We survey harbour basins from crewed launches, and need a small uncrewed catamaran, battery-electric and remotely supervised, to take over the shallow work.
One driver and a van will bring it to the quay.

1. Volume: 80 boats a year.
2. Size ready for use: at most 2.2 m long, 1.2 m wide and 1.2 m high. At most 110 kg with its sounder, drawing at most 350 mm.
3. Payload 30 kg, sounder included. The multibeam sounder is fixed: a receiver 460 x 100 x 90 mm (8 kg) across the boat, a projector 90 x 280 x 90 mm (5 kg) along it, both with M8 threads on top, and a dry processor, 290 x 220 x 100 mm, 90 W. The receiver needs a clear view to 65 degrees each side of vertical.
4. Two positioning antennas, 5/8-11 UNC, at least 1.5 m apart. Each must bear 50 N sideways from a snagged rope. Crews will grab the ends of the boat with 250 N.
5. Four hours at 2 to 3 knots, 4 knots flat out, and turning on the spot. One dead battery must not strand it.
6. Batteries changed on the quay by one person without tools.
7. Lifted on one hook, proof-loaded to twice its weight. Set down on a flat quay, neither sounder nor propellers may touch.
8. Salt water and spray; hull temperatures from -10 to 50 °C.
9. A stop control at the stern that cuts propulsion and leaves the radio link alive.
10. Our cost without sounder, batteries and electronics: at most €12,000. Tooling: at most €25,000 in all.
11. We are a sheet-metal and machining shop. Our plastics supplier cannot place metal inserts in a mould.

The designer's answer:

**What the sounder does to the layout**

A hull round the 460 mm receiver would be about 500 mm wide, and two such hulls inside 1.2 m would leave only 200 mm between them. So the receiver hangs between two slimmer hulls. I put the hull centres 800 mm apart and make each hull 280 mm wide: 1,080 mm over all, with 520 mm between them where they are widest.

Hanging the arrays below the keels would give a perfect view, but they would then meet the quay first. I set their faces 40 mm above the keels. From the receiver's end to the nearest keel edge is about 154 mm sideways, and atan(154/40) is 75 degrees. That is enough.

Plastic hulls creep and grow, so the arrays hang from an aluminium frame: two 25 x 40 x 3 mm bearers, two folded 4 mm pylons with crossed braces, and a 6 mm plate. Two dowels, one in a hole and one in a slot, set the receiver's heading. Drag matters. The receiver shows 0.041 m² to the flow, and at 4 knots a blunt box would cost roughly 100 N. Printed fairings ahead and astern are worth having.

**Hulls for a €25,000 tooling budget**

I need 160 hulls a year. Laminating at six hours each is nearly 1,000 hours of labour. A blow mould two metres long would consume the tooling budget several times over. Rotational moulding in HDPE needs one modest mould, which both sides share, and gives a tough hull with a 5 mm wall. The mould parts along the chine. It is the only large tool; most of the rest is laser-cut, folded, sawn, turned, milled or printed, and the foam gaskets need cheap steel-rule dies.

Metal can't go into the mould, so the threaded inserts for frame and trays come in polyethylene bosses that are spin-welded flush into the deck. The thruster clamps' threads come in a polyethylene ring, welded in the same way.

HDPE grows about 0.15 mm per metre and kelvin more than aluminium. Over the 1.25 m from the aft foot bolts to the farthest fore one, 30 K makes 5.6 mm. If both ends were bolted tight, the hull's section of about 4,800 mm² would push with some 17 kN. So the aft feet are fixed, and the fore feet have slots that slide 8 mm each way. Their bolts clamp flanged stainless sleeves, not the feet.

**Frame**

The centre frame is welded mainly from 50 x 50 x 2 mm box in 6063-T6, with angle rails. Its legs slope down to the hull decks. The fore legs also sweep forward, which spreads the feet to 1,139 mm. A quarter of the weight, doubled for a hard landing, is 470 N at a foot. It acts 130 mm from the swept leg's upper joint: 61 N m on 4,990 mm³, or 12 MPa. That is low even beside a weld, where 6063-T6 still bears about 65 MPa.

A V of two 45 mm tubes at each end carries an antenna. Both arms share the 250 N grab: 125 N x 501 mm on 4,570 mm³ gives 14 MPa. A single tube would have to take rope pulls in side bending and twist; the V takes much of them along its arms. The antennas stand 1,738 mm apart.

**Propulsion that stays under the boat**

A rudder does nothing at rest, so two propellers steer by difference in thrust. Hung behind a 2 m hull, a 310 mm pod would make the boat 2.3 m long. I put each pod under its stern, on a 30 x 3 mm stem through a closed sleeve in the hull. The hull stays sealed, and the pod comes off downwards.

A direct-drive brushless motor gives 3 N m at 1,200 rpm, which is 377 W. No gearbox is needed. With 60% of that in the jet of a 196 mm propeller, thrust at rest is (2 x 1000 x 0.0302 x 226²)^(1/3) = 146 N. At the clamp, 291 mm above the shaft, this bends the stem by 42 N m. A skeg dragged sideways ashore is worse: 170 N x 406 mm = 69 N m, or 44 MPa in the 6061-T6 tube.

The shaft is stainless 316 in two 6001 bearings, behind two lip seals. At its 9 mm clip groove the 4.2 N m peak gives 29 MPa of shear. The housings are turned 6061-T6, hard anodised and sealed by O-rings. Propellers and skegs are sintered in PA12, as 160 of each don't repay a mould.

The skegs reach 115 mm below the shafts. Ashore the boat rests on them and on the keels, about 5.4 degrees bow down, with 30 mm under the sounder's fairing.

**Power and dry boxes**

Electronics take about 150 W. Two packs of 915 Wh spread over four hours give 457 W, which leaves about 300 W for propulsion. There are berths and wiring for four. Each pack feeds the power board through its own fuse and ideal diode. One pack's 60 A covers the boat's 35 A, and its 47 A peak, so with one pack dead the other can drive the boat. The stop button drops a contactor that feeds only the drives. A keyed isolator beside it disconnects the packs from the loads.

The packs lie on the hull decks under hinged covers, held by straps with hand buckles. Two folded 2 mm boxes hang between the rails. Their lids' latches hook under each box's own flange, so lid and box squeeze a 10 mm foam gasket between them and the frame's accuracy hardly matters.

The payload box holds 115 W of heat. Sealed, with about 0.6 m² of skin at 6 W/m²K, it would run some 32 K above the air. I give it a filter fan and an outlet, with mouths 70 mm above the lid and a hood over them.

Most cables enter through sealed sockets of eleven kinds, none of which accepts another's plug. The sounder's cables run in saddles under the payload box. Each pod's cable climbs inside its stem, leaves through a gland and loops forward to the control box.

**Lifting**

The hook takes a bent stainless hoop on a folded 4 mm arch, which also carries camera, radio and side lights. The hoop's feet stand beside the arch's bends, so the plate between them sees little bending. The design load is 1,800 N.

**Assembly and service**

The frame is welded in a jig and coated, then gets its boxes, harness and covers. The hulls go on from below, then the pods, the sounder as one unit, the lids, the arch, the antennas and the propellers. Packs are plugged in last. In service the fore lid must come off before the middle one, and the aft lid is drawn out aft under the arch.

**Check against the brief**

- Volume: hours not costed; the processes suit 80 a year.
- Size: met, about 2,005 x 1,080 x 1,039 mm, drain plugs and hoop included, against 2,200 x 1,200 x 1,200 mm.
- Mass: met on paper. The budget is 83 kg, but the piece-by-piece estimate is nearer 95 kg against 110 kg (107 kg with the payload filled) and needs weighing.
- Draught: met, about 290 mm at 95 kg against 350 mm; the hulls displace 81 litres to that line, and sounder and pods most of the rest. The sounder uses about 18 kg of the payload; filling the other 12 kg adds about 15 mm.
- Payload and sounder fit: met. The processor's box is 476 x 376 x 136 mm inside, and 30 kg stresses the bearers to under 10 MPa.
- View: met, 75 degrees against 65.
- Antennas: spacing met, 1,738 mm against 1,500. The 50 N pull gives at most about 54 MPa in the 5 mm pad, against 65 for soft 5052: met. The 250 N grab: met, 14 MPa in the arms against 65.
- Four hours, 4 knots and turning on the spot: to be tested, as hull drag is unknown. If 300 W can't hold 3 knots, packs must be added in the spare berths, at 6 kg each; beside a full payload only 3 kg is free.
- One dead battery: current met, 60 A against 47 A. The charge to keep for the way home must be worked out from the measured drag.
- Battery change without tools: met, with hand latches, buckles and plugs.
- Lift: missed. The design load of 1,800 N is 1.93 times the weight at 95 kg, and 1.71 times with the payload filled to 107 kg, not two. The strength and the hook's place over the centre of gravity are still to be tested. The design load must rise to 2 x 110 kg x 9.81 = 2,160 N, and hoop, arch, their fixings and the rails, pulled up near mid-length beside the bearers' welds, have to be worked out again for it, which may cost a thicker arch, heavier rails and some weight. The model below still stands at 1,800 N, and I can't release it for building until this is put right.
- Setting down: met, 30 mm under the sounder and at least 17 mm under the propellers.
- Temperature: met if the feet are bolted down at about 20 °C, with 5.6 mm of movement each way against 8 mm of slide.
- Salt and spray: to be tested. The hood is open toward the bow, so a head sea can reach the cowls. The hood needs a drained front baffle, not in the model yet, unless a hose test from ahead leaves the box dry.
- Stop control: met; the radio's supply bypasses the contactor.
- Cost and tooling: not costed, and to be priced before release. One shared hull mould, stock sections, folded sheet and printed small parts serve both.
- Shop limits: met, with no metal in the hull's mould; the bosses are bought in.
- One driver and a van: open. One person can't lift 95 kg, so the buyer must say whether the quay has a crane, or a trolley must be added.

design.py (build123d, millimetres) builds the pieces and their assembly, and ends with product, the parts list, where each made piece names the folder of its shop programs. Its other words: bodies: what moves as one, the first standing still; joins: how the copies of a body hold; joints: a tree, each at 0 in the pose drawn; stops: copies that meet at the end of a range; cables: drawn only; order: each copy with the way it comes from, and how far; show: about six seconds of the product at work; yearly: how many are made in a year; spec: the ratings, loads, sizes and flows of such a product; drives: what moves each axis; tools: tool points with their payload. Part 1 of 5:

FILE: design.py
"""Uncrewed survey catamaran with a multibeam sounder. x to starboard, y forward from the sterns, z up."""
from functools import cache
from math import acos, atan, copysign, cos, degrees, hypot, pi, radians, sin, tan

from build123d import *


def sind(a):
    return sin(radians(a))


def cosd(a):
    return cos(radians(a))


def tand(a):
    return tan(radians(a))


SIDES = (-1, 1)  # port, starboard
CLEAR = {3: 3.4, 4: 4.5, 5: 5.5, 6: 6.6, 8: 9, 10: 11}  # ISO 273 medium
PITCH = {3: 0.5, 4: 0.7, 5: 0.8, 6: 1, 8: 1.25, 10: 1.5}
SINK = {3: 6.7, 4: 9, 5: 11.2}  # ISO 10642 heads
CLINCH_D = 4.2  # hole for an M3 clinch standoff
BEND_R = {2: 2, 3: 4, 4: 5}  # inside radius for each sheet
EDGE_BREAK = 0.3  # on the panels that hands meet and that are too large to tumble: flat ones on the router, folded ones brushed as blanks; left undrawn

# Pontoon
LENGTH, HULL_X, DECK_Z, HULL_WALL, HULL_R = 2000, 400, 400, 5, 8
HULL_ROWS = [  # every 200: half deck, half chine, chine height, half bilge, bilge height, half keel, keel height
    (86, 96, 352, 84, 312, 30, 294),
    (96, 112, 366, 94, 278, 26, 244),
    (107, 126, 374, 102, 240, 22, 184),
    (115, 136, 376, 107, 206, 19, 132),
    (118, 140, 376, 108, 188, 17, 106),
    (117, 139, 374, 105, 183, 16, 100),
    (110, 132, 368, 96, 186, 15, 104),
    (96, 118, 359, 82, 195, 14, 117),
    (74, 96, 347, 63, 210, 12, 142),
    (50, 65, 330, 42, 237, 10, 190),
    (18, 24, 286, 19, 266, 8, 252),
]
STERN_Z, STERN_RUN = 364, 100
RAKE_Y, NOSE_Z, END_R = 1925, 306, 6
STEM_Y, STEM_D, STEM_WALL = 187, 30, 3
SLEEVE_TOP, SLEEVE_WAIST, SLEEVE_LOW, SLEEVE_Z = 34, 30.6, 31.4, (240, 275)  # moulded sleeve for the stem
BLEND_R = 2.8  # inside the hull
INSERT_D, INSERT_L, INSERT_THREAD = {6: 12, 8: 14}, {6: 20, 8: 24}, {6: 15, 8: 20}  # blind, each moulded into a polyethylene boss
INSERT_GROOVES, INSERT_GROOVE_W, INSERT_UNDERCUT = (2.5, 7, 11.5), 2.5, 0.7  # the boss fills these grooves and the knurl between them
BOSS_WALL, BOSS_CONE = 4, 4  # the bosses are spin-welded flush into the deck by their cones, as the hull's mould holds no inserts
SEAT_D, SEAT_LOW_D, SEAT_H, SEAT_R = 86, 82, 20, 3  # one ring, spin-welded into a moulded cup, takes the stem clamp's four screws
SEAT_BUSH_D, SEAT_BUSH_HEAD = 9, 13  # its threaded bushes go in from below, and their heads take the pull
TOW_Y, TOW_Z, TOW_D, TOW_WALL, TOW_L = 1898, 335, 25, 3, 94
DRAIN_Z, VENT_Y, PLUG_THREAD, PLUG_L, BUNG_D, BUNG_LIP = 326, 1470, 12, 12, 18, 2  # plugs in spin-welded fittings

# Frame
MID_Y, BAY, FRAME_Z, BEAM, TUBE_WALL = 980, 986, 548, 50, 2
AFT_Y, FORE_Y = MID_Y - BAY / 2, MID_Y + BAY / 2
SHOULDER_X, KNEE_X, SLOPE = 337, 442, 40
SWEPT_W, CAP_T = 40, 2
VENT_D, WEEP_D = 8, 5  # the tubes vent while they are welded, and drain in use
SWEEP = degrees(acos(SWEPT_W / BEAM))
STRUT_L = (KNEE_X - SHOULDER_X) / cosd(SLOPE)
KNEE_Z = FRAME_Z - STRUT_L * sind(SLOPE)
SHOULDER_MITRE, KNEE_MITRE = SLOPE / 2, (90 - SLOPE) / 2
POST_Y = (AFT_Y - BEAM / 2, FORE_Y + BEAM / 2 + STRUT_L * tand(SWEEP))
FOOT_T, FOOT_W, FOOT_BACK, FOOT_OUT, FOOT_CHEEK = 6, 96, 31, 80, 12
EYE_OUT, FOOT_BOLT_OUT, FOOT_BOLT_X = 64, (44, 52), 32  # from the middle of the post; the bolts aft and fore
FOOT_SLOT, FOOT_SLOT_W = 16, 15  # the fore feet slide 8 each way as the polyethylene grows and shrinks
GUIDE_D, GUIDE_BORE, GUIDE_FLANGE_D, GUIDE_FLANGE_T = INSERT_D[8], 8.5, 26, 3  # their bolts clamp flanged sleeves on the inserts, and leave the feet free
SLIDE_T, SLIDE_PLAY = 1.5, 0.5  # a polymer washer under each flange; plate and paint take up to 0.4 of the play
GUIDE_L = FOOT_T + SLIDE_T + SLIDE_PLAY
RAIL_X, RAIL_W, RAIL_H, RAIL_T = 313, 25, 50, 4
LEDGE_X, LEDGE_Y = 266, (850, 990)
BEARER_W, BEARER_H, BEARER_WALL, BEARER_Y, BEARER_SLEEVE = 25, 40, 3, (974, 1100), 12  # the sleeves' welds are dressed flush
SUNK_NUT = {5: (7, 8.4, 12), 6: (9, 10.4, 15)}  # flush rivet nuts in beams and rails: body, head, length
UNDER_Z = FRAME_Z - BEAM
ARM, ARM_R, ARM_ANGLE, ARM_RUN, NOSE_T = 45, 3, 30, 434, 3
ARM_ROOT_X = RAIL_X - ARM / 2 / cosd(ARM_ANGLE)
ARM_INNER_X = RAIL_X - ARM / cosd(ARM_ANGLE)
PAD_T, PAD_L, GUSSET_X, GUSSET_T = 5, 136, 225, 5
MAST_IN, MAST_D, MAST_H = 108, 25, 100
MAST_STUD, MAST_TPI, MAST_STUD_L = 15.875, 11, 18  # 5/8-11 UNC survey antenna stud
MAST_TAP, MAST_TAP_L, MAST_RELIEF_D, MAST_RELIEF_L = 8, 20, 12.6, 4
KEEPER_W, KEEPER_L = 12, 44

# Stern plate, bow plate and cable hangers
SHELF_T, SHELF_Z, SHELF_W, SHELF_WEB_W, SHELF_FOOT_W = 4, 585, 160, 86, 280
SHELF_Y, SHELF_CORNER_Y, SHELF_BACK_Y = 376, 434, 485
SHELF_HOLES = [(s * 68, y) for s in SIDES for y in (390, 424)]
SHELF_BOLTS = [(s * 125, y) for s in SIDES for y in (448, 464)]
BOW_T, BOW_W, BOW_Y, BOW_R, BOW_HOLE = 6, 230, 1578, 52, 64
BOW_BOLTS = [(s * 98, y) for s in SIDES for y in (1488, 1508)]
HANGER_X, HANGER_W, HANGER_LIP, HANGER_L, HANGER_T = 84, 30, 22, 86, 2
HANGER_BOLTS, HANGER_SPARE, HANGER_PIN = (14, 36), 58, (14, 78)  # down from the top; the pin: out and down

# Stop button and isolator, face up inside the stern frame
SWITCH_X, SWITCH_Y, SWITCH_PITCH, SWITCH_THREAD, SWITCH_NUT_H, STOP_IN = 151, 380, 52, 22, 5, 40
SWITCH_BOX, SWITCH_WALL, SWITCH_RIM = (90, 110, 70), 2, UNDER_Z
SWITCH_SCREWS = [(a * 38, b * 48) for a in SIDES for b in SIDES]
PANEL_T, PANEL_EDGE = 4, 4
PANEL_TOP, ISOLATOR_Y, STOP_Y = SWITCH_RIM + PANEL_T, SWITCH_Y - SWITCH_PITCH / 2, SWITCH_Y + SWITCH_PITCH / 2
ISOLATOR_D, ISOLATOR_H, ISOLATOR_NECK, ISOLATOR_FLATS, ISOLATOR_FIT = 48, 36, 12, 20, 0.5  # the neck's flats take the key's torque into the panel
KEY_D, KEY_IN, KEY_W, KEY_H = 10, 10, 44, 28
POLE_PITCH, POLE_SEAT, POLE_L = 30, 6, 20  # two M8 studs on its back
LUG_T, LUG_PALM, LUG_BARREL, LUG_REACH = 2, 15, 8, (10, 24)  # for 10 mm2; where the barrel begins and ends

# Covers, lids and latches
SKIN_T, COVER_IN_X, COVER_DOWN, COVER_TIP, COVER_KNEE_Y, COVER_GAP = 2, 320, 224, 132, 1302, 3
HINGE_X, HINGE_Z, HINGE_Y, COVER_OPEN = 330, 541, (MID_Y - 340, MID_Y + 340), 100  # the cover's edge swings 3.5 clear of the rail
HINGE_PITCH, HINGE_DROP, HINGE_STUD, LEAF_T = 28, 28, 26, 5
LID_X, LID_NARROW_X, LID_R, LID_GAP, SEAM_Y = 303, 276, 6, 1, (927, 1144)
LID_LIFT = {"aft": 40, "middle": 25, "fore": 40}  # frees cams and ribs; the aft lid is then drawn out aft, tilted over the stern plate, and the middle one forward once the fore lid is off
LID_SLOT_X, LID_SLOT_Y, LID_SLOT_W = (190, 230), 966, 8  # in the middle lid, beside each aft latch
RIB_T, RIB_H, RIB_GAP = 2, 35, 1.5  # ribs keep the lids flat on their gaskets and lead them into the boxes
DECK_TOP = FRAME_Z + SKIN_T
LATCH_REACH, LATCH_D, LATCH_H, LATCH_ARM = 13, 22, 30, 44
LATCH_THREAD, LATCH_FLATS, LATCH_FIT = 16, 14, 0.4  # the flats keep the body from turning
LATCH_X = RAIL_X - RAIL_W - LATCH_REACH
CAM_T, CAM_PLAY, SPINDLE, CAM_SQUARE = 5, 0.5, 6, 6.2  # four coats of paint take up 0.3 of the play
CAM_W, CAM_LAND, CAM_RAMP, CAM_HOOK = 20, 6, 4, 7  # the ramps catch a lid that stands 4 high on its gasket
CAM_TOP = -SKIN_T - RAIL_T - CAM_PLAY
SPACER_D, SPACER_T = 12, 4  # above a cam that hooks under a box's flange, below the others
LATCH_END = CAM_TOP + 0.1
LID_LATCHES = {  # x, y, and the way that the handle turns on the starboard side
    "aft": [(LATCH_X, 505, -1), (LATCH_X, 829, 1)],
    "middle": [(LEDGE_X - LATCH_REACH, 950, -1), (LATCH_X, 1124, 1)],
    "fore": [(LATCH_X, 1166, -1), (LATCH_X, 1454, 1)],
}
BOX_LIDS = ("aft lid", "fore lid")  # their cams point inboard, and draw lid and box together
COVER_LATCH_DOWN = 92
HOOD_X, HOOD_TOP_X, HOOD_SHOULDER_Z, HOOD_Z = 232, 187, 713, 742
HOOD_Y, HOOD_FRONT_Y, HOOD_TOE_Y, HOOD_LIP = 539, 713, 803, 16
HOOD_WINDOW = [(735, 573), (772, 573), (735, 637)]
LID_STOPS = [(s * x, y) for s in SIDES for x, y in ((259, 646), (259, 768), (259, 900), (150, 905), (149, 519))]  # they stand on the box's flanges; the aft two only take cable ties
MIDDLE_STOPS = [(-258, 1053), (0, 1108), (258, 1053)]  # for cable ties
SCUPPER_W, SCUPPER_H = 24, 8  # in both corners of the hood's back
FAN_X, FAN_Y, FAN_HOLE, FAN_PITCH, COWL_D, COWL_SILL, COWL_RING = 110, 605, 64, 80, 98, 70, 88  # under the hood
FACE_CORD, FACE_GROOVE_W, FACE_GROOVE_H = 2, 2.7, 1.5  # O-rings under cowls, camera and deck antennas
GRIP_Y, GRIP_L, GRIP_W, GRIP_H, GRIP_PITCH = 998, 300, 40, 28, 220
WHIP_Y, WHIP_H, PUCK_Y, PUCK_D, PUCK_H = 1195, 468, 1398, 98, 40
ANTENNA_RING = 24

# Equipment boxes
BOX_X, BOX_FLOOR_Z, BOX_LIP = 240, 410, 20
RAIL_UNDER = FRAME_Z - RAIL_T
BOX_TOP, BOX_RIM_X = RAIL_UNDER - SPACER_T + SKIN_T, LATCH_X - LATCH_REACH
GASKET_W, GASKET_T, GASKET_OUT = 10, 10, 2  # closed-cell foam, 25 kPa at most at a quarter of its thickness; with the cams' play its gap is 6 to 6.5
GASKET_Z = DECK_TOP - GASKET_T - 0.2  # drawn at its free thickness, into lid and flange
BOX_Y = {"payload": (510, 890), "control": (1168, 1450)}
BOX_SCREW_X, BOX_SCREW_Y = 298, {"payload": (548, 866), "control": (1210, 1408)}  # each box hangs by a welded bracket near each corner
BRACKET_T, BRACKET_TAB, BRACKET_CHEEK = 3, 9, 18  # from the screw to the tab's edges, and to the cheek's outer face
BRACKET_EDGE = [(BOX_SCREW_X + BRACKET_TAB, 528), (262, 496), (BOX_X + 4, BOX_FLOOR_Z + 4)]  # x, z; a pack lifts out of its tray past it
PORT_Z, GLAND_THREAD, MAIN_THREAD = 452, 12, 16
CONNECTORS = {  # thread, cable, insert; a plug fits no socket of another kind
    "Pack": (32, 16, "2 poles 70 A and 2 signal poles"),
    "Thruster": (20, 8, "2 poles 25 A and 2 signal poles, key A"),
    "Link": (20, 12, "12 shielded poles, key B"),
    "Projector": (20, 12, "6 poles, key C"),
    "Receiver": (25, 14, "26 shielded poles"),
    "Supply": (16, 7, "3 poles 12 A, key A"),
    "Inertial": (16, 7, "12 poles, key B"),
    "Radio": (12, 6, "T-coded, 4 poles 12 A"),
    "Network": (12, 6, "X-coded, 8 poles"),
    "Light": (12, 6, "A-coded, 3 poles 4 A"),
    "Probe": (12, 7, "B-coded, 5 poles"),
}
PORT_THREAD = {**{kind: row[0] for kind, row in CONNECTORS.items()}, "Coax": GLAND_THREAD, "Stop": GLAND_THREAD, "Main": MAIN_THREAD, "Vent": PLUG_THREAD}  # three glands and a vent
SWITCH_GLANDS = {"Main": tuple(SWITCH_X + s * POLE_PITCH / 2 for s in SIDES), "Stop": (SWITCH_X,)}
BOX_PORTS = {  # x of each socket and gland
    ("payload", 0): {"Receiver": (-200,), "Projector": (-160,), "Probe": (-120,), "Inertial": (-40,)},
    ("payload", 1): {"Link": (-170,), "Supply": (-127,)},
    ("control", 0): {"Pack": (-214, 214), "Thruster": (-214, 214), "Vent": (0,), "Supply": (-127,), "Radio": (-60,), "Network": (-20,), "Light": (20,), "Coax": (60,), **SWITCH_GLANDS},
    ("control", 1): {"Pack": (-190, 190), "Link": (-140,), "Coax": (-40,)},
}
PORT_ROWS = {("control", 0): {"Pack": 438, **dict.fromkeys(("Thruster", "Stop", "Vent"), 482)}}  # z of those that lie below and above the rest
UNITS = {  # box, x, y, length, width, height
    "Sonar processor": ("payload", -55, 700, 290, 220, 100),
    "Survey computer": ("payload", 170, 700, 110, 170, 55),
    "Vehicle computer": ("control", -160, 1285, 110, 90, 45),
    "Positioning receiver": ("control", 165, 1285, 90, 70, 28),
    "Converter 24 V": ("control", -168, 1385, 100, 50, 24),
    "Converter 12 V": ("control", -46, 1385, 80, 50, 24),
    "Ethernet switch": ("control", 66, 1385, 80, 50, 24),
    "Drive contactor": ("control", 178, 1356, 56, 40, 44),
    "Leak probe": ("control", 135, 1204, 40, 24, 8),
    "Payload probe": ("payload", 170, 550, 40, 24, 8),
}
UNIT_EAR, UNIT_EAR_T = 7, 3
STEP_W, STEP_H, STEP_THREAD = 44, 40, 16  # the processor's sockets stand on a low step at each end
PROCESSOR_PORTS = {"Receiver": (-125, -1), "Projector": (-89, -1), "Probe": (-53, -1), "Inertial": (15, -1), "Time": (-125, 1), "Supply": (-72, 1), "Network": (110, 1)}  # x, end
BOARD_L, BOARD_SPAN, BOARD_T, BOARD_Y, BOARD_INSET, BOARD_POST = 170, (-90, 70), 1.6, 1280, 5, 10
BOARD_INLETS = [("J1", "J16", "J19"), ("J2", "J17", "J20"), ("J21", "J23", "J25"), ("J22", "J24", "J26")]  # each berth's plus, minus and serial line: fore port and starboard, then aft
BOARD_PLUGS = {"J1": (-72, -43), "J2": (72, -43), "J21": (-72, -68), "J22": (72, -68),  # M5 terminals: the packs' plus,
               "J16": (-52, -21), "J17": (52, -21), "J23": (-72, -21), "J24": (72, -21),  # their minus,
               "J3": (0, -20), "J13": (-12, 2), "J14": (-32, 2), "J15": (11, 5),  # to and from the isolator, to and from the contactor
               "J4": (49, -3), "J5": (49, 15), "J6": (-72, 14),  # thrusters, converters
               "J7": (-50, 63), "J9": (-65, 63), "J19": (-76, 52), "J20": (-76, 42), "J25": (-76, 32), "J26": (-62, 36),  # serial line: drives, computer, packs
               "J8": (50, 63), "J18": (65, 63), "J10": (20, 63), "J11": (35, 63)}  # stop button, contactor's coil, lights, leak probe
BOARD_HOLES = [(x * (BOARD_L / 2 - BOARD_INSET), edge - way * BOARD_INSET) for x in (-1, 0, 1) for edge, way in zip(BOARD_SPAN, (-1, 1))]

# Battery bays
PACK_L, PACK_W, PACK_H, PACK_X, PACK_PAD = 390, 140, 70, 340, 4
BERTH_Y, TRAY_Y, TRAY_LIP, TRAY_W = (750, 1210), (520, 1440), 20, 152  # all four berths are wired; the fore two are filled, and a further pack brings its own straps
PARK_X, PARK_Z, PARK_W = 292, 430, 44  # an empty aft berth's plug is parked, sealed, on a blank socket in a tab of the tray
PACK_LUG, NOTCH_Z, NOTCH_PLAY = 30, 10, 0.5  # a lug on each side of a pack drops into a notch of the tray
TRAY_SCREW_X, TRAY_SCREW_Y = 85, (542, 900, 1418)
TRAY_SLOT, SHOULDER_D, SHOULDER_L, SHOULDER_THREAD = 12, 8, 2.5, 9  # the middle screw fixes the tray; at its ends the hull grows along slots, under shoulder screws
STRAP_W, STRAP_T, STRAP_PITCH = 25, 1.5, 220
CLIP_Y = TRAY_SCREW_Y[:2]

# Arch
ARCH_T, ARCH_Z, ARCH_X, ARCH_ANGLE = 4, 828, 160, 61
ARCH_Y, ARCH_FORK_X, ARCH_FORK_Y, ARCH_LIP = (680, 972), 118, 882, 24
LEG_OUTLINE = [(1111, 554), (1040, 554), (1018, 595), (958, 595), (928, 554), (855, 554), (924, 639), (880, 804), (680, 804)]  # y, z
LEG_SLOT = [(930, 774), (941, 774), (1003, 637), (966, 637)]
BLOCK_Y, BLOCK_L, BLOCK_H, BLOCK_X, BLOCK_SCREW_X, BLOCK_PITCH, LEG_SCREW_Z = (903, 1072), 38, 40, 283, 296, 18, 577
HEAD_X, HEAD_WIDE_X, HEAD_Y, HEAD_Z, HEAD_WALL = 150, 186, (718, 898), 727, 2
HEAD_LID_T, HEAD_LID_X, HEAD_SEAL, HEAD_RIM, HEAD_LID_LIP = 3, 153, 3, 22, 20
RIVET_NUT = (6, 9, 2, 16)  # M4, closed: body, flange, the flange's height (which sets the gasket's squeeze), length
HEAD_LID_Z = ARCH_Z - ARCH_T - HEAD_LID_T
HEAD_TOP = HEAD_LID_Z - RIVET_NUT[2]
HEAD_SCREWS = [(s * 138, y) for s in SIDES for y in (757, 886)]
HEAD_GLANDS = [(-160, 872), (-130, 872), (-100, 872)]
HEAD_VENT = (104, 764)
RADIO_X, RADIO_Y, RADIO_SIZE = 10, 800, (120, 80, 34)
TERMINAL_X, TERMINAL_Y, TERMINAL_SIZE = 40, 862, (44, 22, 10)
LIGHT_Y, LIGHT_DOWN, LIGHT_D, LIGHT_H = 779, 48, 48, 42
ROD_X, ROD_Y, ROD_D, ROD_TOP, ROD_COLLAR = 103, 760, 22, 990, 23
N_THREAD, N_TPI = 15.875, 24  # N socket, 5/8-24 UNEF
CAMERA_Y, CAMERA_Z, CAMERA_D, CAMERA_L, CAMERA_BASE, CAMERA_PCD, CAMERA_RING = 848, 862, 62, 96, 64, 44, 54
EYE_X, EYE_Y, EYE_TOP, EYE_R, EYE_D, EYE_KNEE_R, EYE_TAIL = 134, 938, 1034, 42, 10, 20, 28
COLLAR_D, COLLAR_T, WEB_T = 36, 5, 4

# Thruster: along the pod, 0 lies under the stern
POD_Z, POD_D, POD_BORE, PROP_PITCH = 115, 80, 70, 200
STEM_TOP, STEM_SEAT, STEM_PIN, CAP_RIM, CAP_PLUG = 546, 16, 25, 3, 12
CLAMP_W, CLAMP_PAD, CLAMP_FLANGE, CLAMP_D, CLAMP_TOP, CLAMP_PITCH = 60, 6, 8, 44, 452, 42
CLAMP_BORE, LUG_W, LUG_OUT, LUG_R, PINCH_OUT, PINCH_Z, SLIT = 30.1, 22, 36, 6.5, 28, 440, 2
HUB_AT, HUB_D, HUB_TIP_D, BLADE_AT, BLADE_EDGE, DRIVE_PIN = (18, 54), 44, 38, 36, 0.5, (48, 4, 28)
BLADE = [(15, 30, 15, 0), (32, 44, 12, 1), (50, 56, 9, 3), (68, 58, 6, 7), (84, 48, 4, 12), (94, 30, 3, 16), (98, 12, 2.4, 18)]  # radius, chord, thickness, skew
BLADE_FILLET, HUB_SEAT = 2.5, 10.5  # the hub's seat, with its pin hole, passes inside the seals' lips
TAIL_AT, BODY_AT, NOSE_AT, NOSE_TIP = 56, 82, 204, 312
SPIGOT_L, SPIGOT_PLAY, SPIGOT_SCREW, RING_AT, RING_W, RING_ROOT, RING_CORD = 20, 0.1, 5, 13, 3.4, 67, 2.5
LAND_BORE, LAND_L, RING_BORE, RING_LEAD = 73, 8.5, 71, 3  # the O-ring, 72 across, clears the screw holes and is squeezed only beyond them
SHAFT_D, SHAFT_AT, SHAFT_THREAD = 12, 2, 8
SHAFT_STEP = HUB_AT[0]  # the nut clamps its washer on this step; the hub thrusts ahead on the drive pin, astern on the washer
BALL_SEAT, SEAL_TRACK = SHAFT_D + 0.01, SHAFT_D - 0.05  # k6 and h11: the bearing slips over the track
SEAL_D, SEAL_W, SEAL_LIP = 22, 5, 17  # DIN 3760 12 x 22 x 5
BALL_D, BALL_W = 28, 8  # 6001
RETAINER_AT = BODY_AT + SPIGOT_L
RETAINER_D, RETAINER_T, RETAINER_PCD = 62, 2, 52
STACK, TURNS, ROTOR_D, ROTOR_BORE, ROOM_END = (116, 158), 6, 44, 15, 166
LEAD_HOLE, LEAD_R, DRIVER_D, DRIVER_H, DRIVER_PITCH = 8, 22, 54, 12, 44
DRIVER_BORE, DRIVER_PLUGS, DRIVER_PLUG_H, DRIVER_ROOM = 14, {"supply": (19, 0), "phases": (0, 13)}, 20, 48
POD_SCREWS = (45, 135, 225, 315)  # these holes are wet, and keep clear of the lead way and the stem pin
SHOE, SHOE_W, SHOE_R, SHOE_BLEND = (77, 203), 36, 52, 4
SKEG_SCREWS = [(BODY_AT + SPIGOT_SCREW, 45), (192, 48)]  # place, and the seat's radius: one behind the fin, into the tail's spigot, and one ahead of it
SKEG = [(SHOE_R - 1, 138, 80, 16), (POD_Z, 132, 46, 10)]  # radius, middle, chord, thickness; ashore the boat stands on both skegs and both keels
ANODE_AT, ANODE_D, ANODE_H, ANODE_SEAT = 185, 30, 12, 6.5

# Sounder
ARRAY_Z, ARRAY_H, SONAR_T = 140, 90, 6  # the arrays' faces lie 40 above the keels, and see past them to 75 degrees
PLATE_Z = ARRAY_Z + ARRAY_H
RECEIVER, RECEIVER_Y, PROJECTOR, PROJECTOR_Y = (460, 100), 900, (90, 280), 1095
RECEIVER_BOLTS = [(s * 170, RECEIVER_Y + d * 25) for s in SIDES for d in (-1, 1)]
RECEIVER_DOWELS = [(s * 120, RECEIVER_Y) for s in SIDES]  # pressed into the receiver; the plate takes the port one in a hole and the starboard one in a slot
DOWEL_D, DOWEL_L, DOWEL_SEAT, DOWEL_RUN, DOWEL_LEAD = 6, 16, 6.05, 2, 0.5  # ISO 2338 m6; the slot takes up 1 each way along the line between them
PROJECTOR_BOLTS = [(s * 25, y) for s in SIDES for y in (975, 1205)]
PROBE_X, PROBE_Y, PROBE_D, PROBE_L, PROBE_PITCH = 78, 1120, 44, 165, 60
IMU_Y, IMU_D, IMU_H, IMU_PITCH = 1045, 80, 85, 112
SONAR_PLUGS = [(-60, RECEIVER_Y), (0, 1150), (PROBE_X, PROBE_Y - 63)]
FAIRING_L, FAIRING_SCREWS = 95, [(s * 22, 1255) for s in SIDES]
WINGS = {"nose": (139, 180, 80, 130, 1), "tail": (129, 200, 150, 90, -1)}  # the receiver's fairings: x, width, length, screws' pitch, the way it points
WING_WALL, WING_RIB, WING_LAND, WING_SCREW_IN = 1.8, 10, 34, 12
PLATE_ANODE, PLATE_ANODE_D = (55, RECEIVER_Y), 50
PYLON_X, PYLON_T, PYLON_LIP, PYLON_BOLT_X, PYLON_END = 100, 4, 42, 124, 16
BRACE_W, BRACE_ANGLE, BRACE_EAR, BRACE_TOP = 30, 52, 14, 465  # crossed braces, edge on to the flow

# Cable runs
SADDLE_OUT, SADDLE_BORES = 12, {"wide": 16, "narrow": 7}
RUN_X, RUN_Y = (SONAR_PLUGS[0][0], 16, PROBE_X, -30), (600, 760)  # the sounder's four, under the payload box; the switch box's three lie beside them
PACK_RUN_X, STOP_RUN_Y = 218, (640, 720)  # the aft berths' leads run under its edges
LINK_X, LINK_Y, COAX_Y, COAX_Z = -170, (1360, 1230), (560, 850), 428
DROP_X, DROP_Y = -(LID_NARROW_X + RAIL_X - RAIL_W) / 2, [LEDGE_Y[1] + 12 + 14 * k for k in range(3)]  # the head's three, between lid and rail


# ---------------------------------------------------------------- features

def upright(y=0):
    """A plane across the boat at y: its x is x and its y is z; it extrudes aft."""
    return Plane.XZ.offset(-y)


def setback(angle, t):
    """From the outside corner of a bend to the start of its radius."""
    return (BEND_R[t] + t) * tand(abs(angle) / 2)


def fold(panel, at, span, angle, t, turn=0):
    """Bends the sheet along x = at of the panel, turned about its normal; returns the next panel, whose x runs on from the bend."""
    base = Plane(panel.location * Rot(0, 0, turn))
    edge = Face(Wire.make_polygon([base.from_local_coords((at, y, z)) for y, z in ((span[0], 0), (span[1], 0), (span[1], t), (span[0], t))]))
    lift = t + BEND_R[t] if angle > 0 else -BEND_R[t]
    revolve(edge, Axis(base.from_local_coords((at, 0, lift)), base.y_dir * (-1 if angle > 0 else 1)), abs(angle))
    return Plane(base.location * Pos(at, 0, lift) * Rot(0, -angle, 0) * Pos(0, 0, -lift))


def outline(points, radii=None):
    """A polygon with some of its corners rounded: radii is one radius, or {corner's number: radius}."""
    if sum(a[0] * b[1] - b[0] * a[1] for a, b in zip(points, [*points[1:], points[0]])) < 0:
        face = Face(Wire.make_polygon([(*p, 0) for p in points[::-1]]))
    else:
        face = Face(Wire.make_polygon([(*p, 0) for p in points]))
    radii = radii if isinstance(radii, dict) else dict.fromkeys(range(len(points)), radii) if radii else {}
    for k, r in radii.items():
        face = face.fillet_2d(r, [min(face.vertices(), key=lambda v: hypot(v.X - points[k][0], v.Y - points[k][1]))])
    return face


def strip(x0, x1, y0, y1, radii=None):
    return outline([(x0, y0), (x1, y0), (x1, y1), (x0, y1)], radii)


def both_sides(half):
    """The points of a starboard half, and their mirror images."""
    return [*half, *[(-x, y) for x, y in half[::-1] if x]]


def pad(plane, face, t, holes=(), mode=Mode.ADD):
    """Extrudes the face from the plane, with round holes (x, y, diameter)."""
    for x, y, d in holes:
        face -= Face(Wire.make_circle(d / 2)).moved(Pos(x, y))
    extrude(plane * face, t, dir=plane.z_dir, mode=mode)


def turned(profile, radii=None, mode=Mode.ADD):
    """Revolves a profile (radius, height) about z."""
    revolve(Plane.XZ * outline(profile, radii), Axis.Z, mode=mode)


def peg(at, along, d, length, mode=Mode.ADD):
    add(Solid.make_cylinder(d / 2, length, Plane(at, z_dir=along)), mode=mode)


def drill(at, along, d, depth, sink=0):
    """A hole from at; depth is that of the full diameter, and the drill's point follows."""
    mouth = [(sink / 2 + 1, -1), (d / 2, (sink - d) / 2)] if sink else [(d / 2, -1)]
    shape = Plane.XZ * outline([(0, -1), *mouth, (d / 2, depth), (0, depth + 0.3 * d)])
    add(Plane(at, z_dir=along) * Solid.revolve(shape, 360, Axis.Z), mode=Mode.SUBTRACT)


def saw(w, h, start, end, wall=0, r=0):
    """A bar or box section along x, w wide and h high with corners of radius r, between two cuts (x on the axis, mitre, bevel)."""
    section = strip(-w / 2, w / 2, -h / 2, h / 2, r)
    if wall:
        section -= strip(wall - w / 2, w / 2 - wall, wall - h / 2, h / 2 - wall, max(r - wall, 0))
    pad(Plane.YZ.offset(start[0] - w - h), section, end[0] - start[0] + 2 * (w + h))
    for (x, mitre, bevel), keep in ((start, Keep.TOP), (end, Keep.BOTTOM)):
        split(bisect_by=Plane((x, 0, 0), z_dir=(1, -tand(mitre), -tand(bevel))), keep=keep)


def hexagon(across):
    return outline([(across / 2 / cosd(30) * cosd(60 * k), across / 2 / cosd(30) * sind(60 * k)) for k in range(6)])


def disc(d):
    return Face(Wire.make_circle(d / 2))


def square(across):
    return strip(-across / 2, across / 2, -across / 2, across / 2)


def oblong(x, y, w, run):
    """w wide, with round ends whose centres lie run apart along y."""
    return Face(Wire(Edge.make_line((x, y - run / 2), (x, y + run / 2))).offset_2d(w / 2))


def around(d, angles):
    return [(d / 2 * cosd(a), d / 2 * sind(a)) for a in angles]


UP, DOWN, FORWARD, AFT = (0, 0, 1), (0, 0, -1), (0, 1, 0), (0, -1, 0)


# ---------------------------------------------------------------- pontoon

def hull_lines(y):
    """The starboard corners of the section at y, from the sheer to the keel, on fair curves through the rows."""
    step, last = LENGTH / (len(HULL_ROWS) - 1), len(HULL_ROWS) - 1
    k = min(max(int(y / step), 0), last - 1)
    t, values = y / step - k, []
    for column in zip(*HULL_ROWS):
        column = [3 * column[0] - 3 * column[1] + column[2], *column, 3 * column[-1] - 3 * column[-2] + column[-3]]
        a, b, c, d = column[k:k + 4]
        values.append(b + t * (c - a + t * (2 * a - 5 * b + 4 * c - d + t * (3 * (b - c) + d - a))) / 2)
    return [(values[0], DECK_Z), *zip(values[1::2], values[2::2])]


def hull_section(y, wall):
    """The section at y, set in by the wall square to the skin."""
    before, here, after = ([Vector(*p) for p in both_sides(hull_lines(y + dy))] for dy in (-0.5, 0, 0.5))
    corners = []
    for k, p in enumerate(here):
        m, n = (Vector(e.Y, -e.X).normalized() for e in (p - here[k - 1], here[(k + 1) % len(here)] - p))
        a, b = (wall * hypot(1, v.dot(after[k] - before[k])) for v in (m, n))
        cross = m.X * n.Y - m.Y * n.X
        corners.append((p.X + (a * n.Y - b * m.Y) / cross, p.Y + (b * m.X - a * n.X) / cross))
    return upright(y) * outline(corners, HULL_R - wall)


@cache
def hull_body(wall=0):
    """The solid inside the skin (wall 0), or the room inside the wall."""
    with BuildPart() as hull:
        loft([hull_section(y, wall) for y in range(0, LENGTH + 1, 100)])
        ends = [Plane((0, 0, STERN_Z), z_dir=(0, STERN_Z - DECK_Z, STERN_RUN)), Plane((0, RAKE_Y, DECK_Z), z_dir=(0, DECK_Z - NOSE_Z, LENGTH - RAKE_Y))]
        if wall:
            ends += [Plane((0, 0, 0), z_dir=AFT), Plane((0, LENGTH, 0), z_dir=FORWARD)]
        for end in ends:
            split(bisect_by=end.offset(-wall), keep=Keep.BOTTOM)
        flats = [f for f in hull.faces() if f.geom_type == GeomType.PLANE and abs(f.normal_at().Y) > 0.2]
        fillet([e for e in hull.edges() if any(e in f.edges() for f in flats)], BLEND_R if wall else END_R)
    return hull.part


FOOT_EYES = [(0, y + way * EYE_OUT) for y, way in zip(POST_Y, (-1, 1))]
FOOT_BOLTS = [(s * FOOT_BOLT_X, y + way * out) for y, way, out in zip(POST_Y, (-1, 1), FOOT_BOLT_OUT) for s in SIDES]
AFT_BOLTS, GUIDES = FOOT_BOLTS[:2], [FOOT_EYES[1], *FOOT_BOLTS[2:]]
CLAMP_SCREWS = [(a * CLAMP_PITCH / 2, b * CLAMP_PITCH / 2) for a in SIDES for b in SIDES]
INSERTS = {8: FOOT_EYES + FOOT_BOLTS,
           6: [(s * TRAY_SCREW_X, y) for s in SIDES for y in TRAY_SCREW_Y[:2]] + [(0, TRAY_SCREW_Y[2])]}
BOSS_D = {d: core + 2 * BOSS_WALL for d, core in INSERT_D.items()}
BOSS_HOLES = [((x, y, DECK_Z), DOWN, BOSS_D[d], HULL_WALL + 3, BOSS_D[d] + 2 * BOSS_CONE) for d, places in INSERTS.items() for x, y in places]


def sleeve_pins(wall=0):
    """The lower and the upper mould's pin, which meet at the sleeve's waist; with wall, the plastic round them."""
    return [Solid.make_cone(SLEEVE_LOW / 2 + wall, SLEEVE_WAIST / 2 + wall, SLEEVE_Z[1] - SLEEVE_Z[0], Plane((0, STEM_Y, SLEEVE_Z[0]))),
            Solid.make_cone(SLEEVE_WAIST / 2 + wall, SLEEVE_TOP / 2 + wall, DECK_Z - SEAT_H - SLEEVE_Z[1], Plane((0, STEM_Y, SLEEVE_Z[1])))]


def seat_flank(wall=0):
    """The outside of the clamp's seat, down from the deck; with wall, of the cup round it."""
    return [(SEAT_D / 2 + wall, 0), (SEAT_LOW_D / 2 + wall, -SEAT_H - wall)]


def seat_cup(wall=0):
    with BuildPart() as cup:
        turned([(0, 0), *seat_flank(wall), (0, -SEAT_H - wall)], {2: SEAT_R + wall})
    return Pos(0, STEM_Y, DECK_Z) * cup.part


def hull_room():
    """The air in the pontoon."""
    under, step = DECK_Z - HULL_WALL + 0.2, DECK_Z - SEAT_H - HULL_WALL
    with BuildPart() as bosses:
        add([*sleeve_pins(HULL_WALL), seat_cup(HULL_WALL)])
        fillet(bosses.edges().filter_by(GeomType.CIRCLE).sort_by_distance((0, STEM_Y, step))[0], BLEND_R)
        pad(Plane.XY.offset(under), strip(-HULL_X, HULL_X, 0, LENGTH), 2 * HULL_WALL)
        fillet([e for e in bosses.edges().filter_by_position(Axis.Z, under - 0.01, under + 0.01) if e.geom_type != GeomType.LINE], BLEND_R - 0.5)
    with BuildPart() as room:
        add(hull_body(HULL_WALL))
        add(bosses.part, mode=Mode.SUBTRACT)
        fillet(room.edges().sort_by_distance((0, STEM_Y, SLEEVE_Z[0] + 15))[0], BLEND_R)
    return room.part


def make_pontoon():
    room = hull_room()
    with BuildPart() as pontoon:
        add(hull_body())
        add(room, mode=Mode.SUBTRACT)
        add([*sleeve_pins(), seat_cup()], mode=Mode.SUBTRACT)
        peg((-TOW_L, TOW_Y, TOW_Z), (1, 0, 0), TOW_D, 2 * TOW_L, Mode.SUBTRACT)
        drill((0, 0, DRAIN_Z), FORWARD, BUNG_D, HULL_WALL + 1)
        drill((0, VENT_Y, DECK_Z), DOWN, BUNG_D, HULL_WALL + 1)
        for hole in BOSS_HOLES:
            drill(*hole)
    return pontoon.part


def insert_flank(d):
    """The outside of an insert, down from the deck."""
    r, root = INSERT_D[d] / 2, INSERT_D[d] / 2 - INSERT_UNDERCUT
    grooves = [p for z in INSERT_GROOVES for p in ((r, -z), (root, -z), (root, -z - INSERT_GROOVE_W), (r, -z - INSERT_GROOVE_W))]
    return [(r, 0), *grooves, (r, -INSERT_L[d])]


def make_hull_insert(d):
    with BuildPart() as insert:
        turned([(0, -INSERT_L[d]), *insert_flank(d)[::-1], (d / 2, 0), (d / 2, -INSERT_THREAD[d]), (0, -INSERT_THREAD[d])])
    return insert.part


def make_hull_boss(d):
    r, end = BOSS_D[d] / 2, -INSERT_L[d] - BOSS_WALL
    with BuildPart() as boss:
        turned([(0, end), (r, end), (r, -BOSS_CONE), (r + BOSS_CONE, 0), *insert_flank(d), (0, -INSERT_L[d])], {1: BOSS_WALL})
    return boss.part


SEAT_HOLES = [((x, y, -SEAT_H), UP, SEAT_BUSH_D, SEAT_H + 1, SEAT_BUSH_HEAD) for x, y in CLAMP_SCREWS]


def make_clamp_seat():
    with BuildPart() as seat:
        turned([(SLEEVE_TOP / 2, 0), *seat_flank(), (SLEEVE_TOP / 2, -SEAT_H)], {2: SEAT_R})
        for hole in SEAT_HOLES:
            drill(*hole)
    return seat.part


def make_seat_bush():
    r, head = SEAT_BUSH_D / 2, SEAT_BUSH_HEAD / 2
    with BuildPart() as bush:
        turned([(3, 0), (r, 0), (r, head - r - SEAT_H), (head, -SEAT_H), (3, -SEAT_H)])
    return bush.part


def make_tow_sleeve():
    with BuildPart() as sleeve:
        pad(Plane.YZ.offset(-TOW_L / 2), disc(TOW_D), TOW_L, [(0, 0, TOW_D - 2 * TOW_WALL)])
    return sleeve.part


# ---------------------------------------------------------------- frame

BEAM_CUT = SHOULDER_X - BEAM / 2 * tand(SHOULDER_MITRE)
BEAM_CUTS = ((-BEAM_CUT, 0, -SHOULDER_MITRE), (BEAM_CUT, 0, SHOULDER_MITRE))


def beam_holes(aft):
    """(mouth, way, diameter, depth, countersink) of each hole; the beam's outer face looks to -y."""
    holes = [((s * HANGER_X, -BEAM / 2, BEAM / 2 - z), FORWARD, SUNK_NUT[5][0], TUBE_WALL + 1, SUNK_NUT[5][1]) for s in SIDES for z in HANGER_BOLTS]
    holes += [((s * ARM_ROOT_X, -BEAM / 2, 0), FORWARD, VENT_D, TUBE_WALL + 1) for s in SIDES]
    holes += [((s * GUSSET_X, 0, -BEAM / 2), UP, VENT_D, TUBE_WALL + 1) for s in SIDES]
    bolts = [(x, y - POST_Y[0]) for x, y in SHELF_BOLTS] if aft else [(x, FORE_Y + BEAM / 2 - y) for x, y in BOW_BOLTS]
    return holes + [((x, y, BEAM / 2), DOWN, SUNK_NUT[6][0], TUBE_WALL + 1, SUNK_NUT[6][1]) for x, y in bolts]


def make_beam(aft):
    with BuildPart() as beam:
        saw(BEAM, BEAM, *BEAM_CUTS, TUBE_WALL)
        for hole in beam_holes(aft):
            drill(*hole)
    return beam.part


def make_aft_beam():
    return make_beam(True)


def make_fore_beam():
    return make_beam(False)


def strut_cuts(sweep=0):
    """The two mitres of a strut; a swept one stops short of them by its diaphragms."""
    cuts = []
    for x, mitre, way in ((0, SHOULDER_MITRE, 1), (STRUT_L, KNEE_MITRE, -1)):
        x += way * (BEAM / 2 * tand(mitre) + (CAP_T / cosd(mitre) if sweep else 0))
        cuts.append((x / cosd(sweep), sweep, -way * degrees(atan(tand(mitre) / cosd(sweep)))))
    return cuts


def make_aft_strut():
    with BuildPart() as strut:
        saw(BEAM, BEAM, *strut_cuts(), TUBE_WALL)
    return strut.part


def make_fore_strut(side):
    with BuildPart() as strut:
        saw(SWEPT_W, BEAM, *strut_cuts(side * SWEEP), TUBE_WALL)
    return strut.part


def make_port_strut():
    return make_fore_strut(-1)


def make_starboard_strut():
    return make_fore_strut(1)


def make_diaphragm(mitre, way):
    """Closes the mitre between a square tube and a swept one."""
    depth, shift = BEAM / cosd(mitre), way * BEAM * tand(mitre) * tand(SWEEP)
    with BuildPart() as plate:
        pad(Plane.XY, outline([(1, -BEAM / 2), (depth, min(shift, 0) - BEAM / 2), (depth, max(shift, 0) + BEAM / 2), (1, BEAM / 2)], 1), CAP_T, [(depth / 2, 0, VENT_D)])
    return plate.part


def make_shoulder_plate():
    return make_diaphragm(SHOULDER_MITRE, 1)


def make_knee_plate():
    return make_diaphragm(KNEE_MITRE, -1)


POST_CUTS = ((BEAM / 2 * tand(KNEE_MITRE), 0, -KNEE_MITRE), (KNEE_Z - DECK_Z - FOOT_T, 0, 0))
POST_WEEP = ((POST_CUTS[1][0] - 7, 0, -BEAM / 2), UP, WEEP_D, TUBE_WALL + 1)


def make_post():
    with BuildPart() as post:
        saw(BEAM, BEAM, *POST_CUTS, TUBE_WALL)
        drill(*POST_WEEP)
    return post.part


def make_foot(fore):
    out, more = FOOT_BOLT_OUT[fore], FOOT_SLOT / 2 if fore else 0
    with BuildPart() as foot:
        with BuildSketch():
            add(outline(both_sides([(FOOT_W / 2, -FOOT_BACK), (FOOT_W / 2, out + FOOT_CHEEK + more), (16, FOOT_OUT + more)]), 4))
            with Locations((0, EYE_OUT), *[(s * FOOT_BOLT_X, out) for s in SIDES]):
                if fore:
                    SlotOverall(FOOT_SLOT_W + FOOT_SLOT, FOOT_SLOT_W, rotation=90, mode=Mode.SUBTRACT)
                else:
                    Circle(CLEAR[8] / 2, mode=Mode.SUBTRACT)
        extrude(amount=FOOT_T)
    return foot.part


def make_aft_foot():
    return make_foot(False)


def make_fore_foot():
    return make_foot(True)


GUIDE_TOP = GUIDE_L + GUIDE_FLANGE_T
GUIDE_OUTSIDE = [(GUIDE_D / 2 - 0.3, 0), (GUIDE_D / 2, 0.3), (GUIDE_D / 2, GUIDE_L), (GUIDE_FLANGE_D / 2, GUIDE_L), (GUIDE_FLANGE_D / 2, GUIDE_TOP - 0.5), (GUIDE_FLANGE_D / 2 - 0.5, GUIDE_TOP)]


def make_foot_sleeve():
    with BuildPart() as sleeve:
        turned([(GUIDE_BORE / 2, 0), *GUIDE_OUTSIDE, (GUIDE_BORE / 2, GUIDE_TOP)])
    return sleeve.part


def rail_holes(side):
    """(mouth, way, diameter, depth, countersink); the rail's heel lies on the y axis."""
    holes = [((side * (BOX_SCREW_X - RAIL_X), y, 0), DOWN, CLEAR[4], RAIL_T + 1, SINK[4]) for ys in BOX_SCREW_Y.values() for y in ys]
    holes += [((side * (BLOCK_SCREW_X - RAIL_X), y + s * BLOCK_PITCH / 2, 0), DOWN, CLEAR[6], RAIL_T + 1, 0) for y in BLOCK_Y for s in SIDES]
    return holes + [((0, y + s * HINGE_PITCH / 2, HINGE_Z - HINGE_DROP - FRAME_Z), (-side, 0, 0), SUNK_NUT[5][0], RAIL_T + 1, SUNK_NUT[5][1]) for y in HINGE_Y for s in SIDES]


def rail_section(side):
    return [(-side * x, -z) for x, z in ((0, 0), (RAIL_W, 0), (RAIL_W, RAIL_T), (RAIL_T, RAIL_T), (RAIL_T, RAIL_H), (0, RAIL_H))]

def make_rail(side):
    with BuildPart() as rail:
        pad(upright(FORE_Y), outline(rail_section(side)), BAY)
        for hole in rail_holes(side):
            drill(*hole)
    return rail.part


def make_port_rail():
    return make_rail(-1)


def make_starboard_rail():
    return make_rail(1)


def make_ledge():
    with BuildPart() as ledge:
        pad(Plane.XY, strip(0, RAIL_X - RAIL_W - LEDGE_X, (LEDGE_Y[0] - LEDGE_Y[1]) / 2, (LEDGE_Y[1] - LEDGE_Y[0]) / 2, {0: 4, 3: 4}), RAIL_T)
    return ledge.part


def make_keeper():
    with BuildPart() as keeper:
        pad(Plane.XY, strip(-KEEPER_L / 2, KEEPER_L / 2, 0, KEEPER_W, {2: 4, 3: 4}), RAIL_T)
    return keeper.part


BEARER_CUTS = ((RAIL_T - RAIL_X, 0, 0), (RAIL_X - RAIL_T, 0, 0))
BEARER_HOLES = [((s * PYLON_BOLT_X, 0, BEARER_H / 2), DOWN, BEARER_SLEEVE, BEARER_H + 1) for s in SIDES] + [((0, 0, -BEARER_H / 2), UP, WEEP_D, BEARER_WALL + 1)]


def make_bearer():
    with BuildPart() as bearer:
        saw(BEARER_W, BEARER_H, *BEARER_CUTS, BEARER_WALL)
        for hole in BEARER_HOLES:
            drill(*hole)
    return bearer.part


def make_bearer_sleeve():
    with BuildPart() as sleeve:
        pad(Plane.XY, disc(BEARER_SLEEVE), BEARER_H, [(0, 0, CLEAR[8])])
    return sleeve.part


ARM_CUTS = ((0, ARM_ANGLE, 0), (ARM_RUN / cosd(ARM_ANGLE), ARM_ANGLE, 0))
NOSE_X = RAIL_X - ARM_RUN * tand(ARM_ANGLE)


def make_arm():
    with BuildPart() as arm:
        saw(ARM, ARM, *ARM_CUTS, TUBE_WALL, ARM_R)
    return arm.part


def make_nose_plate():
    with BuildPart() as plate:
        pad(Plane.XY, strip(-NOSE_X, NOSE_X, -ARM, 0, 1), NOSE_T)
    return plate.part


def make_antenna_pad():
    tip = ARM_INNER_X - ARM_RUN * tand(ARM_ANGLE)
    with BuildPart() as plate:
        pad(Plane.XY, outline(both_sides([(tip, 0), (tip + PAD_L * tand(ARM_ANGLE), PAD_L)])), PAD_T, [(0, MAST_IN, CLEAR[MAST_TAP])])
    return plate.part


def make_gusset():
    width = ARM_INNER_X - GUSSET_X
    with BuildPart() as gusset:
        pad(Plane.XY, outline([(0, 0), (0, -width / tand(ARM_ANGLE)), (width, 0)], {1: 1, 2: 1}), GUSSET_T)
    return gusset.part


def make_antenna_post():
    r, stud, top = MAST_D / 2, MAST_STUD / 2, MAST_H + MAST_STUD_L
    with BuildPart() as post:
        turned([(0, 0), (r - 0.5, 0), (r, 0.5), (r, MAST_H - 0.5), (r - 0.5, MAST_H), (MAST_RELIEF_D / 2, MAST_H), (MAST_RELIEF_D / 2, MAST_H + MAST_RELIEF_L),
                (stud, MAST_H + MAST_RELIEF_L), (stud, top - 1.5), (stud - 1.5, top), (0, top)])
        drill((0, 0, 0), UP, MAST_TAP, MAST_TAP_L + 3)
    return post.part


def make_stern_plate():
    t, back = SHELF_T, setback(90, SHELF_T)
    rise = SHELF_Z - FRAME_Z - 2 * back
    with BuildPart() as plate:
        top = Plane.XY.offset(SHELF_Z - t)
        pad(top, outline(both_sides([(SHELF_W / 2, SHELF_Y), (SHELF_W / 2, SHELF_CORNER_Y), (SHELF_WEB_W / 2, SHELF_BACK_Y - back)]), {0: 8, 1: 8, 4: 8, 5: 8}), t,
            [(x, y, CLEAR[6]) for x, y in SHELF_HOLES])
        web = fold(top, SHELF_BACK_Y - back, (-SHELF_WEB_W / 2, SHELF_WEB_W / 2), -90, t, turn=90)
        pad(web, outline([(0, -SHELF_WEB_W / 2), (rise - 10, -SHELF_FOOT_W / 2), (rise, -SHELF_FOOT_W / 2), (rise, SHELF_FOOT_W / 2), (rise - 10, SHELF_FOOT_W / 2), (0, SHELF_WEB_W / 2)]), t)
        for s in SIDES:
            span = sorted((s * (SHELF_W / 2 + 22), s * SHELF_FOOT_W / 2))
            foot = fold(web, rise, span, -90, t)
            pad(foot, strip(0, SHELF_BACK_Y - back - (AFT_Y - BEAM + 1), *span, {1: 4, 2: 4}), t, [(SHELF_BACK_Y - back - y, x, CLEAR[6]) for x, y in SHELF_BOLTS if x * s > 0])
    return plate.part


def make_bow_plate():
    aft, fore = FORE_Y + 3, FORE_Y + BEAM - 3
    with BuildPart() as plate:
        shape = outline(both_sides([(BOW_W / 2, aft), (BOW_W / 2, fore), (BOW_R + 20, fore), (BOW_R, fore + 20), (BOW_R, BOW_Y + BOW_R)]), {0: 6, 1: 6, 4: BOW_R - 2, 5: BOW_R - 2, 8: 6, 9: 6})
        pad(Plane.XY, shape, BOW_T, [(0, BOW_Y, BOW_HOLE), *[(x, y, CLEAR[6]) for x, y in BOW_BOLTS]])
    return plate.part


def keyed_hole(d, flats):
    """Round, with two flats along x."""
    return disc(d) & strip(-d, d, -flats / 2, flats / 2)


def make_switch_panel():
    x, y = (size / 2 + PANEL_EDGE for size in SWITCH_BOX[:2])
    holes = [(SWITCH_X, STOP_Y, SWITCH_THREAD + ISOLATOR_FIT)] + [(SWITCH_X + u, SWITCH_Y + v, CLEAR[4]) for u, v in SWITCH_SCREWS]
    with BuildPart() as panel:
        keyed = Pos(SWITCH_X, ISOLATOR_Y) * keyed_hole(SWITCH_THREAD + ISOLATOR_FIT, ISOLATOR_FLATS + ISOLATOR_FIT)
        pad(Plane.XY, strip(SWITCH_X - x, SWITCH_X + x, SWITCH_Y - y, AFT_Y - BEAM, {0: 11, 1: 11}) - keyed, PANEL_T, holes)
    return panel.part


def make_cable_hanger():
    t, back = HANGER_T, setback(90, HANGER_T)
    with BuildPart() as hanger:
        pad(Plane.XY, strip(back - HANGER_W / 2, HANGER_W / 2 - back, -HANGER_L, 0), t, [(0, -y, CLEAR[5]) for y in (*HANGER_BOLTS, HANGER_SPARE)])
        for turn, way in ((0, -1), (180, 1)):
            span = sorted((0, way * HANGER_L))
            cheek = fold(Plane.XY, HANGER_W / 2 - back, span, 90, t, turn)
            pad(cheek, outline([(0, 0), (8, 0), (HANGER_LIP - back, way * (HANGER_L - 22)), (HANGER_LIP - back, way * HANGER_L), (0, way * HANGER_L)], {1: 2, 2: 8, 3: 6}), t,
                [(HANGER_PIN[0] - back, way * HANGER_PIN[1], CLEAR[5])])
    return hanger.part


# ---------------------------------------------------------------- covers, lids and boxes

COVER_LATCHES = [(COVER_LATCH_DOWN, AFT_Y + KEEPER_W + LATCH_REACH, 0),
                 (COVER_LATCH_DOWN, FORE_Y + COVER_LATCH_DOWN * tand(SWEEP) - (KEEPER_W + LATCH_REACH) / cosd(SWEEP), SWEEP)]  # down the slope, y, slant


def latch_hole(x, y, slant=0):
    return Pos(x, y) * Rot(0, 0, slant) * keyed_hole(LATCH_THREAD + LATCH_FIT, LATCH_FLATS + LATCH_FIT)


def make_cover(side):
    t, start = SKIN_T, BEND_R[SKIN_T] * tand(SHOULDER_MITRE)
    aft, fore = AFT_Y + COVER_GAP, FORE_Y - COVER_GAP
    with BuildPart() as cover:
        top = Plane.XY.offset(FRAME_Z)
        pad(top, strip(COVER_IN_X, SHOULDER_X - start, aft, fore, {0: 3, 3: 3}), t)
        slope = fold(top, SHOULDER_X - start, (aft, fore), -SLOPE, t)
        tip = COVER_TIP - start
        shape = outline([(0, aft), (COVER_DOWN - start, aft), (COVER_DOWN - start, COVER_KNEE_Y), (tip, fore + tip * tand(SWEEP)), (0, fore)], {1: 5, 2: 40, 3: 5})
        pad(slope, shape - [latch_hole(down - start, y, slant) for down, y, slant in COVER_LATCHES], t)
    return cover.part if side > 0 else mirror(cover.part, Plane.YZ)


def make_port_cover():
    return make_cover(-1)


def make_starboard_cover():
    return make_cover(1)


def lid_holes(name):
    return [latch_hole(s * x, y) for x, y, _ in LID_LATCHES[name] for s in SIDES]


FAN_SCREWS = [(s * FAN_X + d * FAN_PITCH / 2, FAN_Y) for s in SIDES for d in (-1, 1)]


def make_aft_lid():
    aft, fore, step = AFT_Y + LID_GAP, SEAM_Y[0] - LID_GAP, LEDGE_Y[0]
    holes = [(x, y, CLINCH_D) for x, y in LID_STOPS] + [(s * FAN_X, FAN_Y, FAN_HOLE) for s in SIDES] + [(x, y, CLEAR[4]) for x, y in FAN_SCREWS]
    with BuildPart() as lid:
        pad(Plane.XY, outline(both_sides([(LID_X, aft), (LID_X, step), (LID_NARROW_X, step + 20), (LID_NARROW_X, fore)]), LID_R) - lid_holes("aft"), SKIN_T, holes)
    return lid.part


def lid_slots():
    return [strip(s * LID_SLOT_X[0], s * LID_SLOT_X[1], LID_SLOT_Y - LID_SLOT_W / 2, LID_SLOT_Y + LID_SLOT_W / 2, 1) for s in SIDES]


def make_middle_lid():
    aft, fore, step = SEAM_Y[0] + LID_GAP, SEAM_Y[1] - LID_GAP, LEG_OUTLINE[0][0] + LID_GAP
    holes = [(s * GRIP_PITCH / 2, GRIP_Y, CLEAR[5]) for s in SIDES] + [(x, y, CLINCH_D) for x, y in MIDDLE_STOPS]
    with BuildPart() as lid:
        pad(Plane.XY, outline(both_sides([(LID_NARROW_X, aft), (LID_NARROW_X, step), (LID_X, step), (LID_X, fore)]), LID_R) - (lid_holes("middle") + lid_slots()), SKIN_T, holes)
    return lid.part


def make_fore_lid():
    holes = [(0, y, GLAND_THREAD + 0.5) for y in (WHIP_Y, PUCK_Y)]
    with BuildPart() as lid:
        pad(Plane.XY, strip(-LID_X, LID_X, SEAM_Y[1] + LID_GAP, FORE_Y - LID_GAP, LID_R) - lid_holes("fore"), SKIN_T, holes)
    return lid.part


RIB_IN = SKIN_T + RIB_GAP
RIB_X, RIB_LEG = BOX_X - RIB_IN, (BOX_Y["control"][1] - BOX_Y["control"][0]) / 2 - RIB_IN


def make_lid_rib():
    """A U of strip; two make a closed frame."""
    back, span = setback(90, RIB_T), (-RIB_H / 2, RIB_H / 2)
    with BuildPart() as rib:
        pad(Plane.XY, strip(back - RIB_X, RIB_X - back, *span), RIB_T)
        for turn in (0, 180):
            pad(fold(Plane.XY, RIB_X - back, span, 90, RIB_T, turn), strip(0, RIB_LEG - back, *span), RIB_T)
    return rib.part


HOOD_ANGLE = degrees(atan((HOOD_Z - HOOD_SHOULDER_Z) / (HOOD_X - HOOD_TOP_X)))


def make_hood():
    t, span = SKIN_T, (HOOD_Y, HOOD_FRONT_Y)
    crown, shoulder, heel = setback(HOOD_ANGLE, t), setback(90 - HOOD_ANGLE, t), setback(90, t)
    slant = (HOOD_X - HOOD_TOP_X) / cosd(HOOD_ANGLE) - crown - shoulder
    start = HOOD_SHOULDER_Z - shoulder
    drop = start - DECK_TOP - heel
    with BuildPart() as hood:
        top = Plane.XY.offset(HOOD_Z - t)
        pad(top, strip(0, HOOD_TOP_X - crown, *span), t)
        bevel = fold(top, HOOD_TOP_X - crown, span, -HOOD_ANGLE, t)
        pad(bevel, strip(0, slant, *span), t)
        wall = fold(bevel, slant, span, HOOD_ANGLE - 90, t)
        pad(wall, outline([(0, HOOD_Y), (drop, HOOD_Y), (drop, HOOD_TOE_Y), (0, HOOD_FRONT_Y)]) - outline([(start - z, y) for y, z in HOOD_WINDOW], 2), t)
        lip = fold(wall, drop, (HOOD_Y, HOOD_TOE_Y), 90, t)
        pad(lip, strip(0, HOOD_LIP - heel, HOOD_Y, HOOD_TOE_Y, {1: 4, 2: 4}), t)
        mirror(about=Plane.YZ)
    return hood.part


def make_hood_back():
    t, heel, x = SKIN_T, setback(90, SKIN_T), HOOD_X - SKIN_T
    sill = x - SCUPPER_W
    inside = [(sill, DECK_TOP + heel), (sill, DECK_TOP + SCUPPER_H), (x, DECK_TOP + SCUPPER_H), (x, HOOD_SHOULDER_Z - t * tand(45 - HOOD_ANGLE / 2)),
              (HOOD_TOP_X - t * tand(HOOD_ANGLE / 2), HOOD_Z - t)]
    with BuildPart() as back:
        wall = upright(HOOD_Y + t)
        pad(wall, outline(both_sides(inside), dict.fromkeys((1, 3, 4, 5, 6, 8), BEND_R[t])), t)
        lip = fold(wall, -DECK_TOP - heel, (-sill, sill), 90, t, turn=-90)
        pad(lip, strip(0, HOOD_LIP - heel, -sill, sill, {1: 4, 2: 4}), t)
    return back.part


def unit_studs(name):
    _, x, y, length, width, _ = UNITS[name]
    rows = (-width / 3, width / 3) if width > 100 else (0,)
    if name == "Survey computer":
        return [(x + dx, y + s * (width / 2 + UNIT_EAR)) for s in SIDES for dx in (-length / 3, length / 3)]
    return [(x + s * (length / 2 + UNIT_EAR), y + dy) for s in SIDES for dy in rows]


def make_box(name):
    """Floor, sides and the flanges that carry the gasket and take the lid's cams."""
    t, back, (aft, fore) = SKIN_T, setback(90, SKIN_T), BOX_Y[name]
    holes = [(x, y, 4) for unit, size in UNITS.items() if size[0] == name for x, y in unit_studs(unit)]
    holes += [(x, BOARD_Y + y, CLINCH_D) for x, y in BOARD_HOLES if name == "control"]
    start, height = BOX_X - t + back, BOX_TOP - BOX_FLOOR_Z - 2 * back
    with BuildPart() as box:
        floor = Plane.XY.offset(BOX_FLOOR_Z)
        wall = fold(floor, BOX_X - back, (aft, fore), 90, t)
        pad(wall, strip(0, height, aft, fore), t)
        flange = fold(wall, height, (aft, fore), -90, t)
        pad(flange, strip(0, BOX_RIM_X - start, aft - BOX_LIP, fore + BOX_LIP, {1: 4, 2: 4}), t)
        mirror(about=Plane.YZ)
        pad(floor, strip(back - BOX_X, BOX_X - back, aft, fore), t, holes)
    return box.part


def make_payload_box():
    return make_box("payload")


def make_control_box():
    return make_box("control")
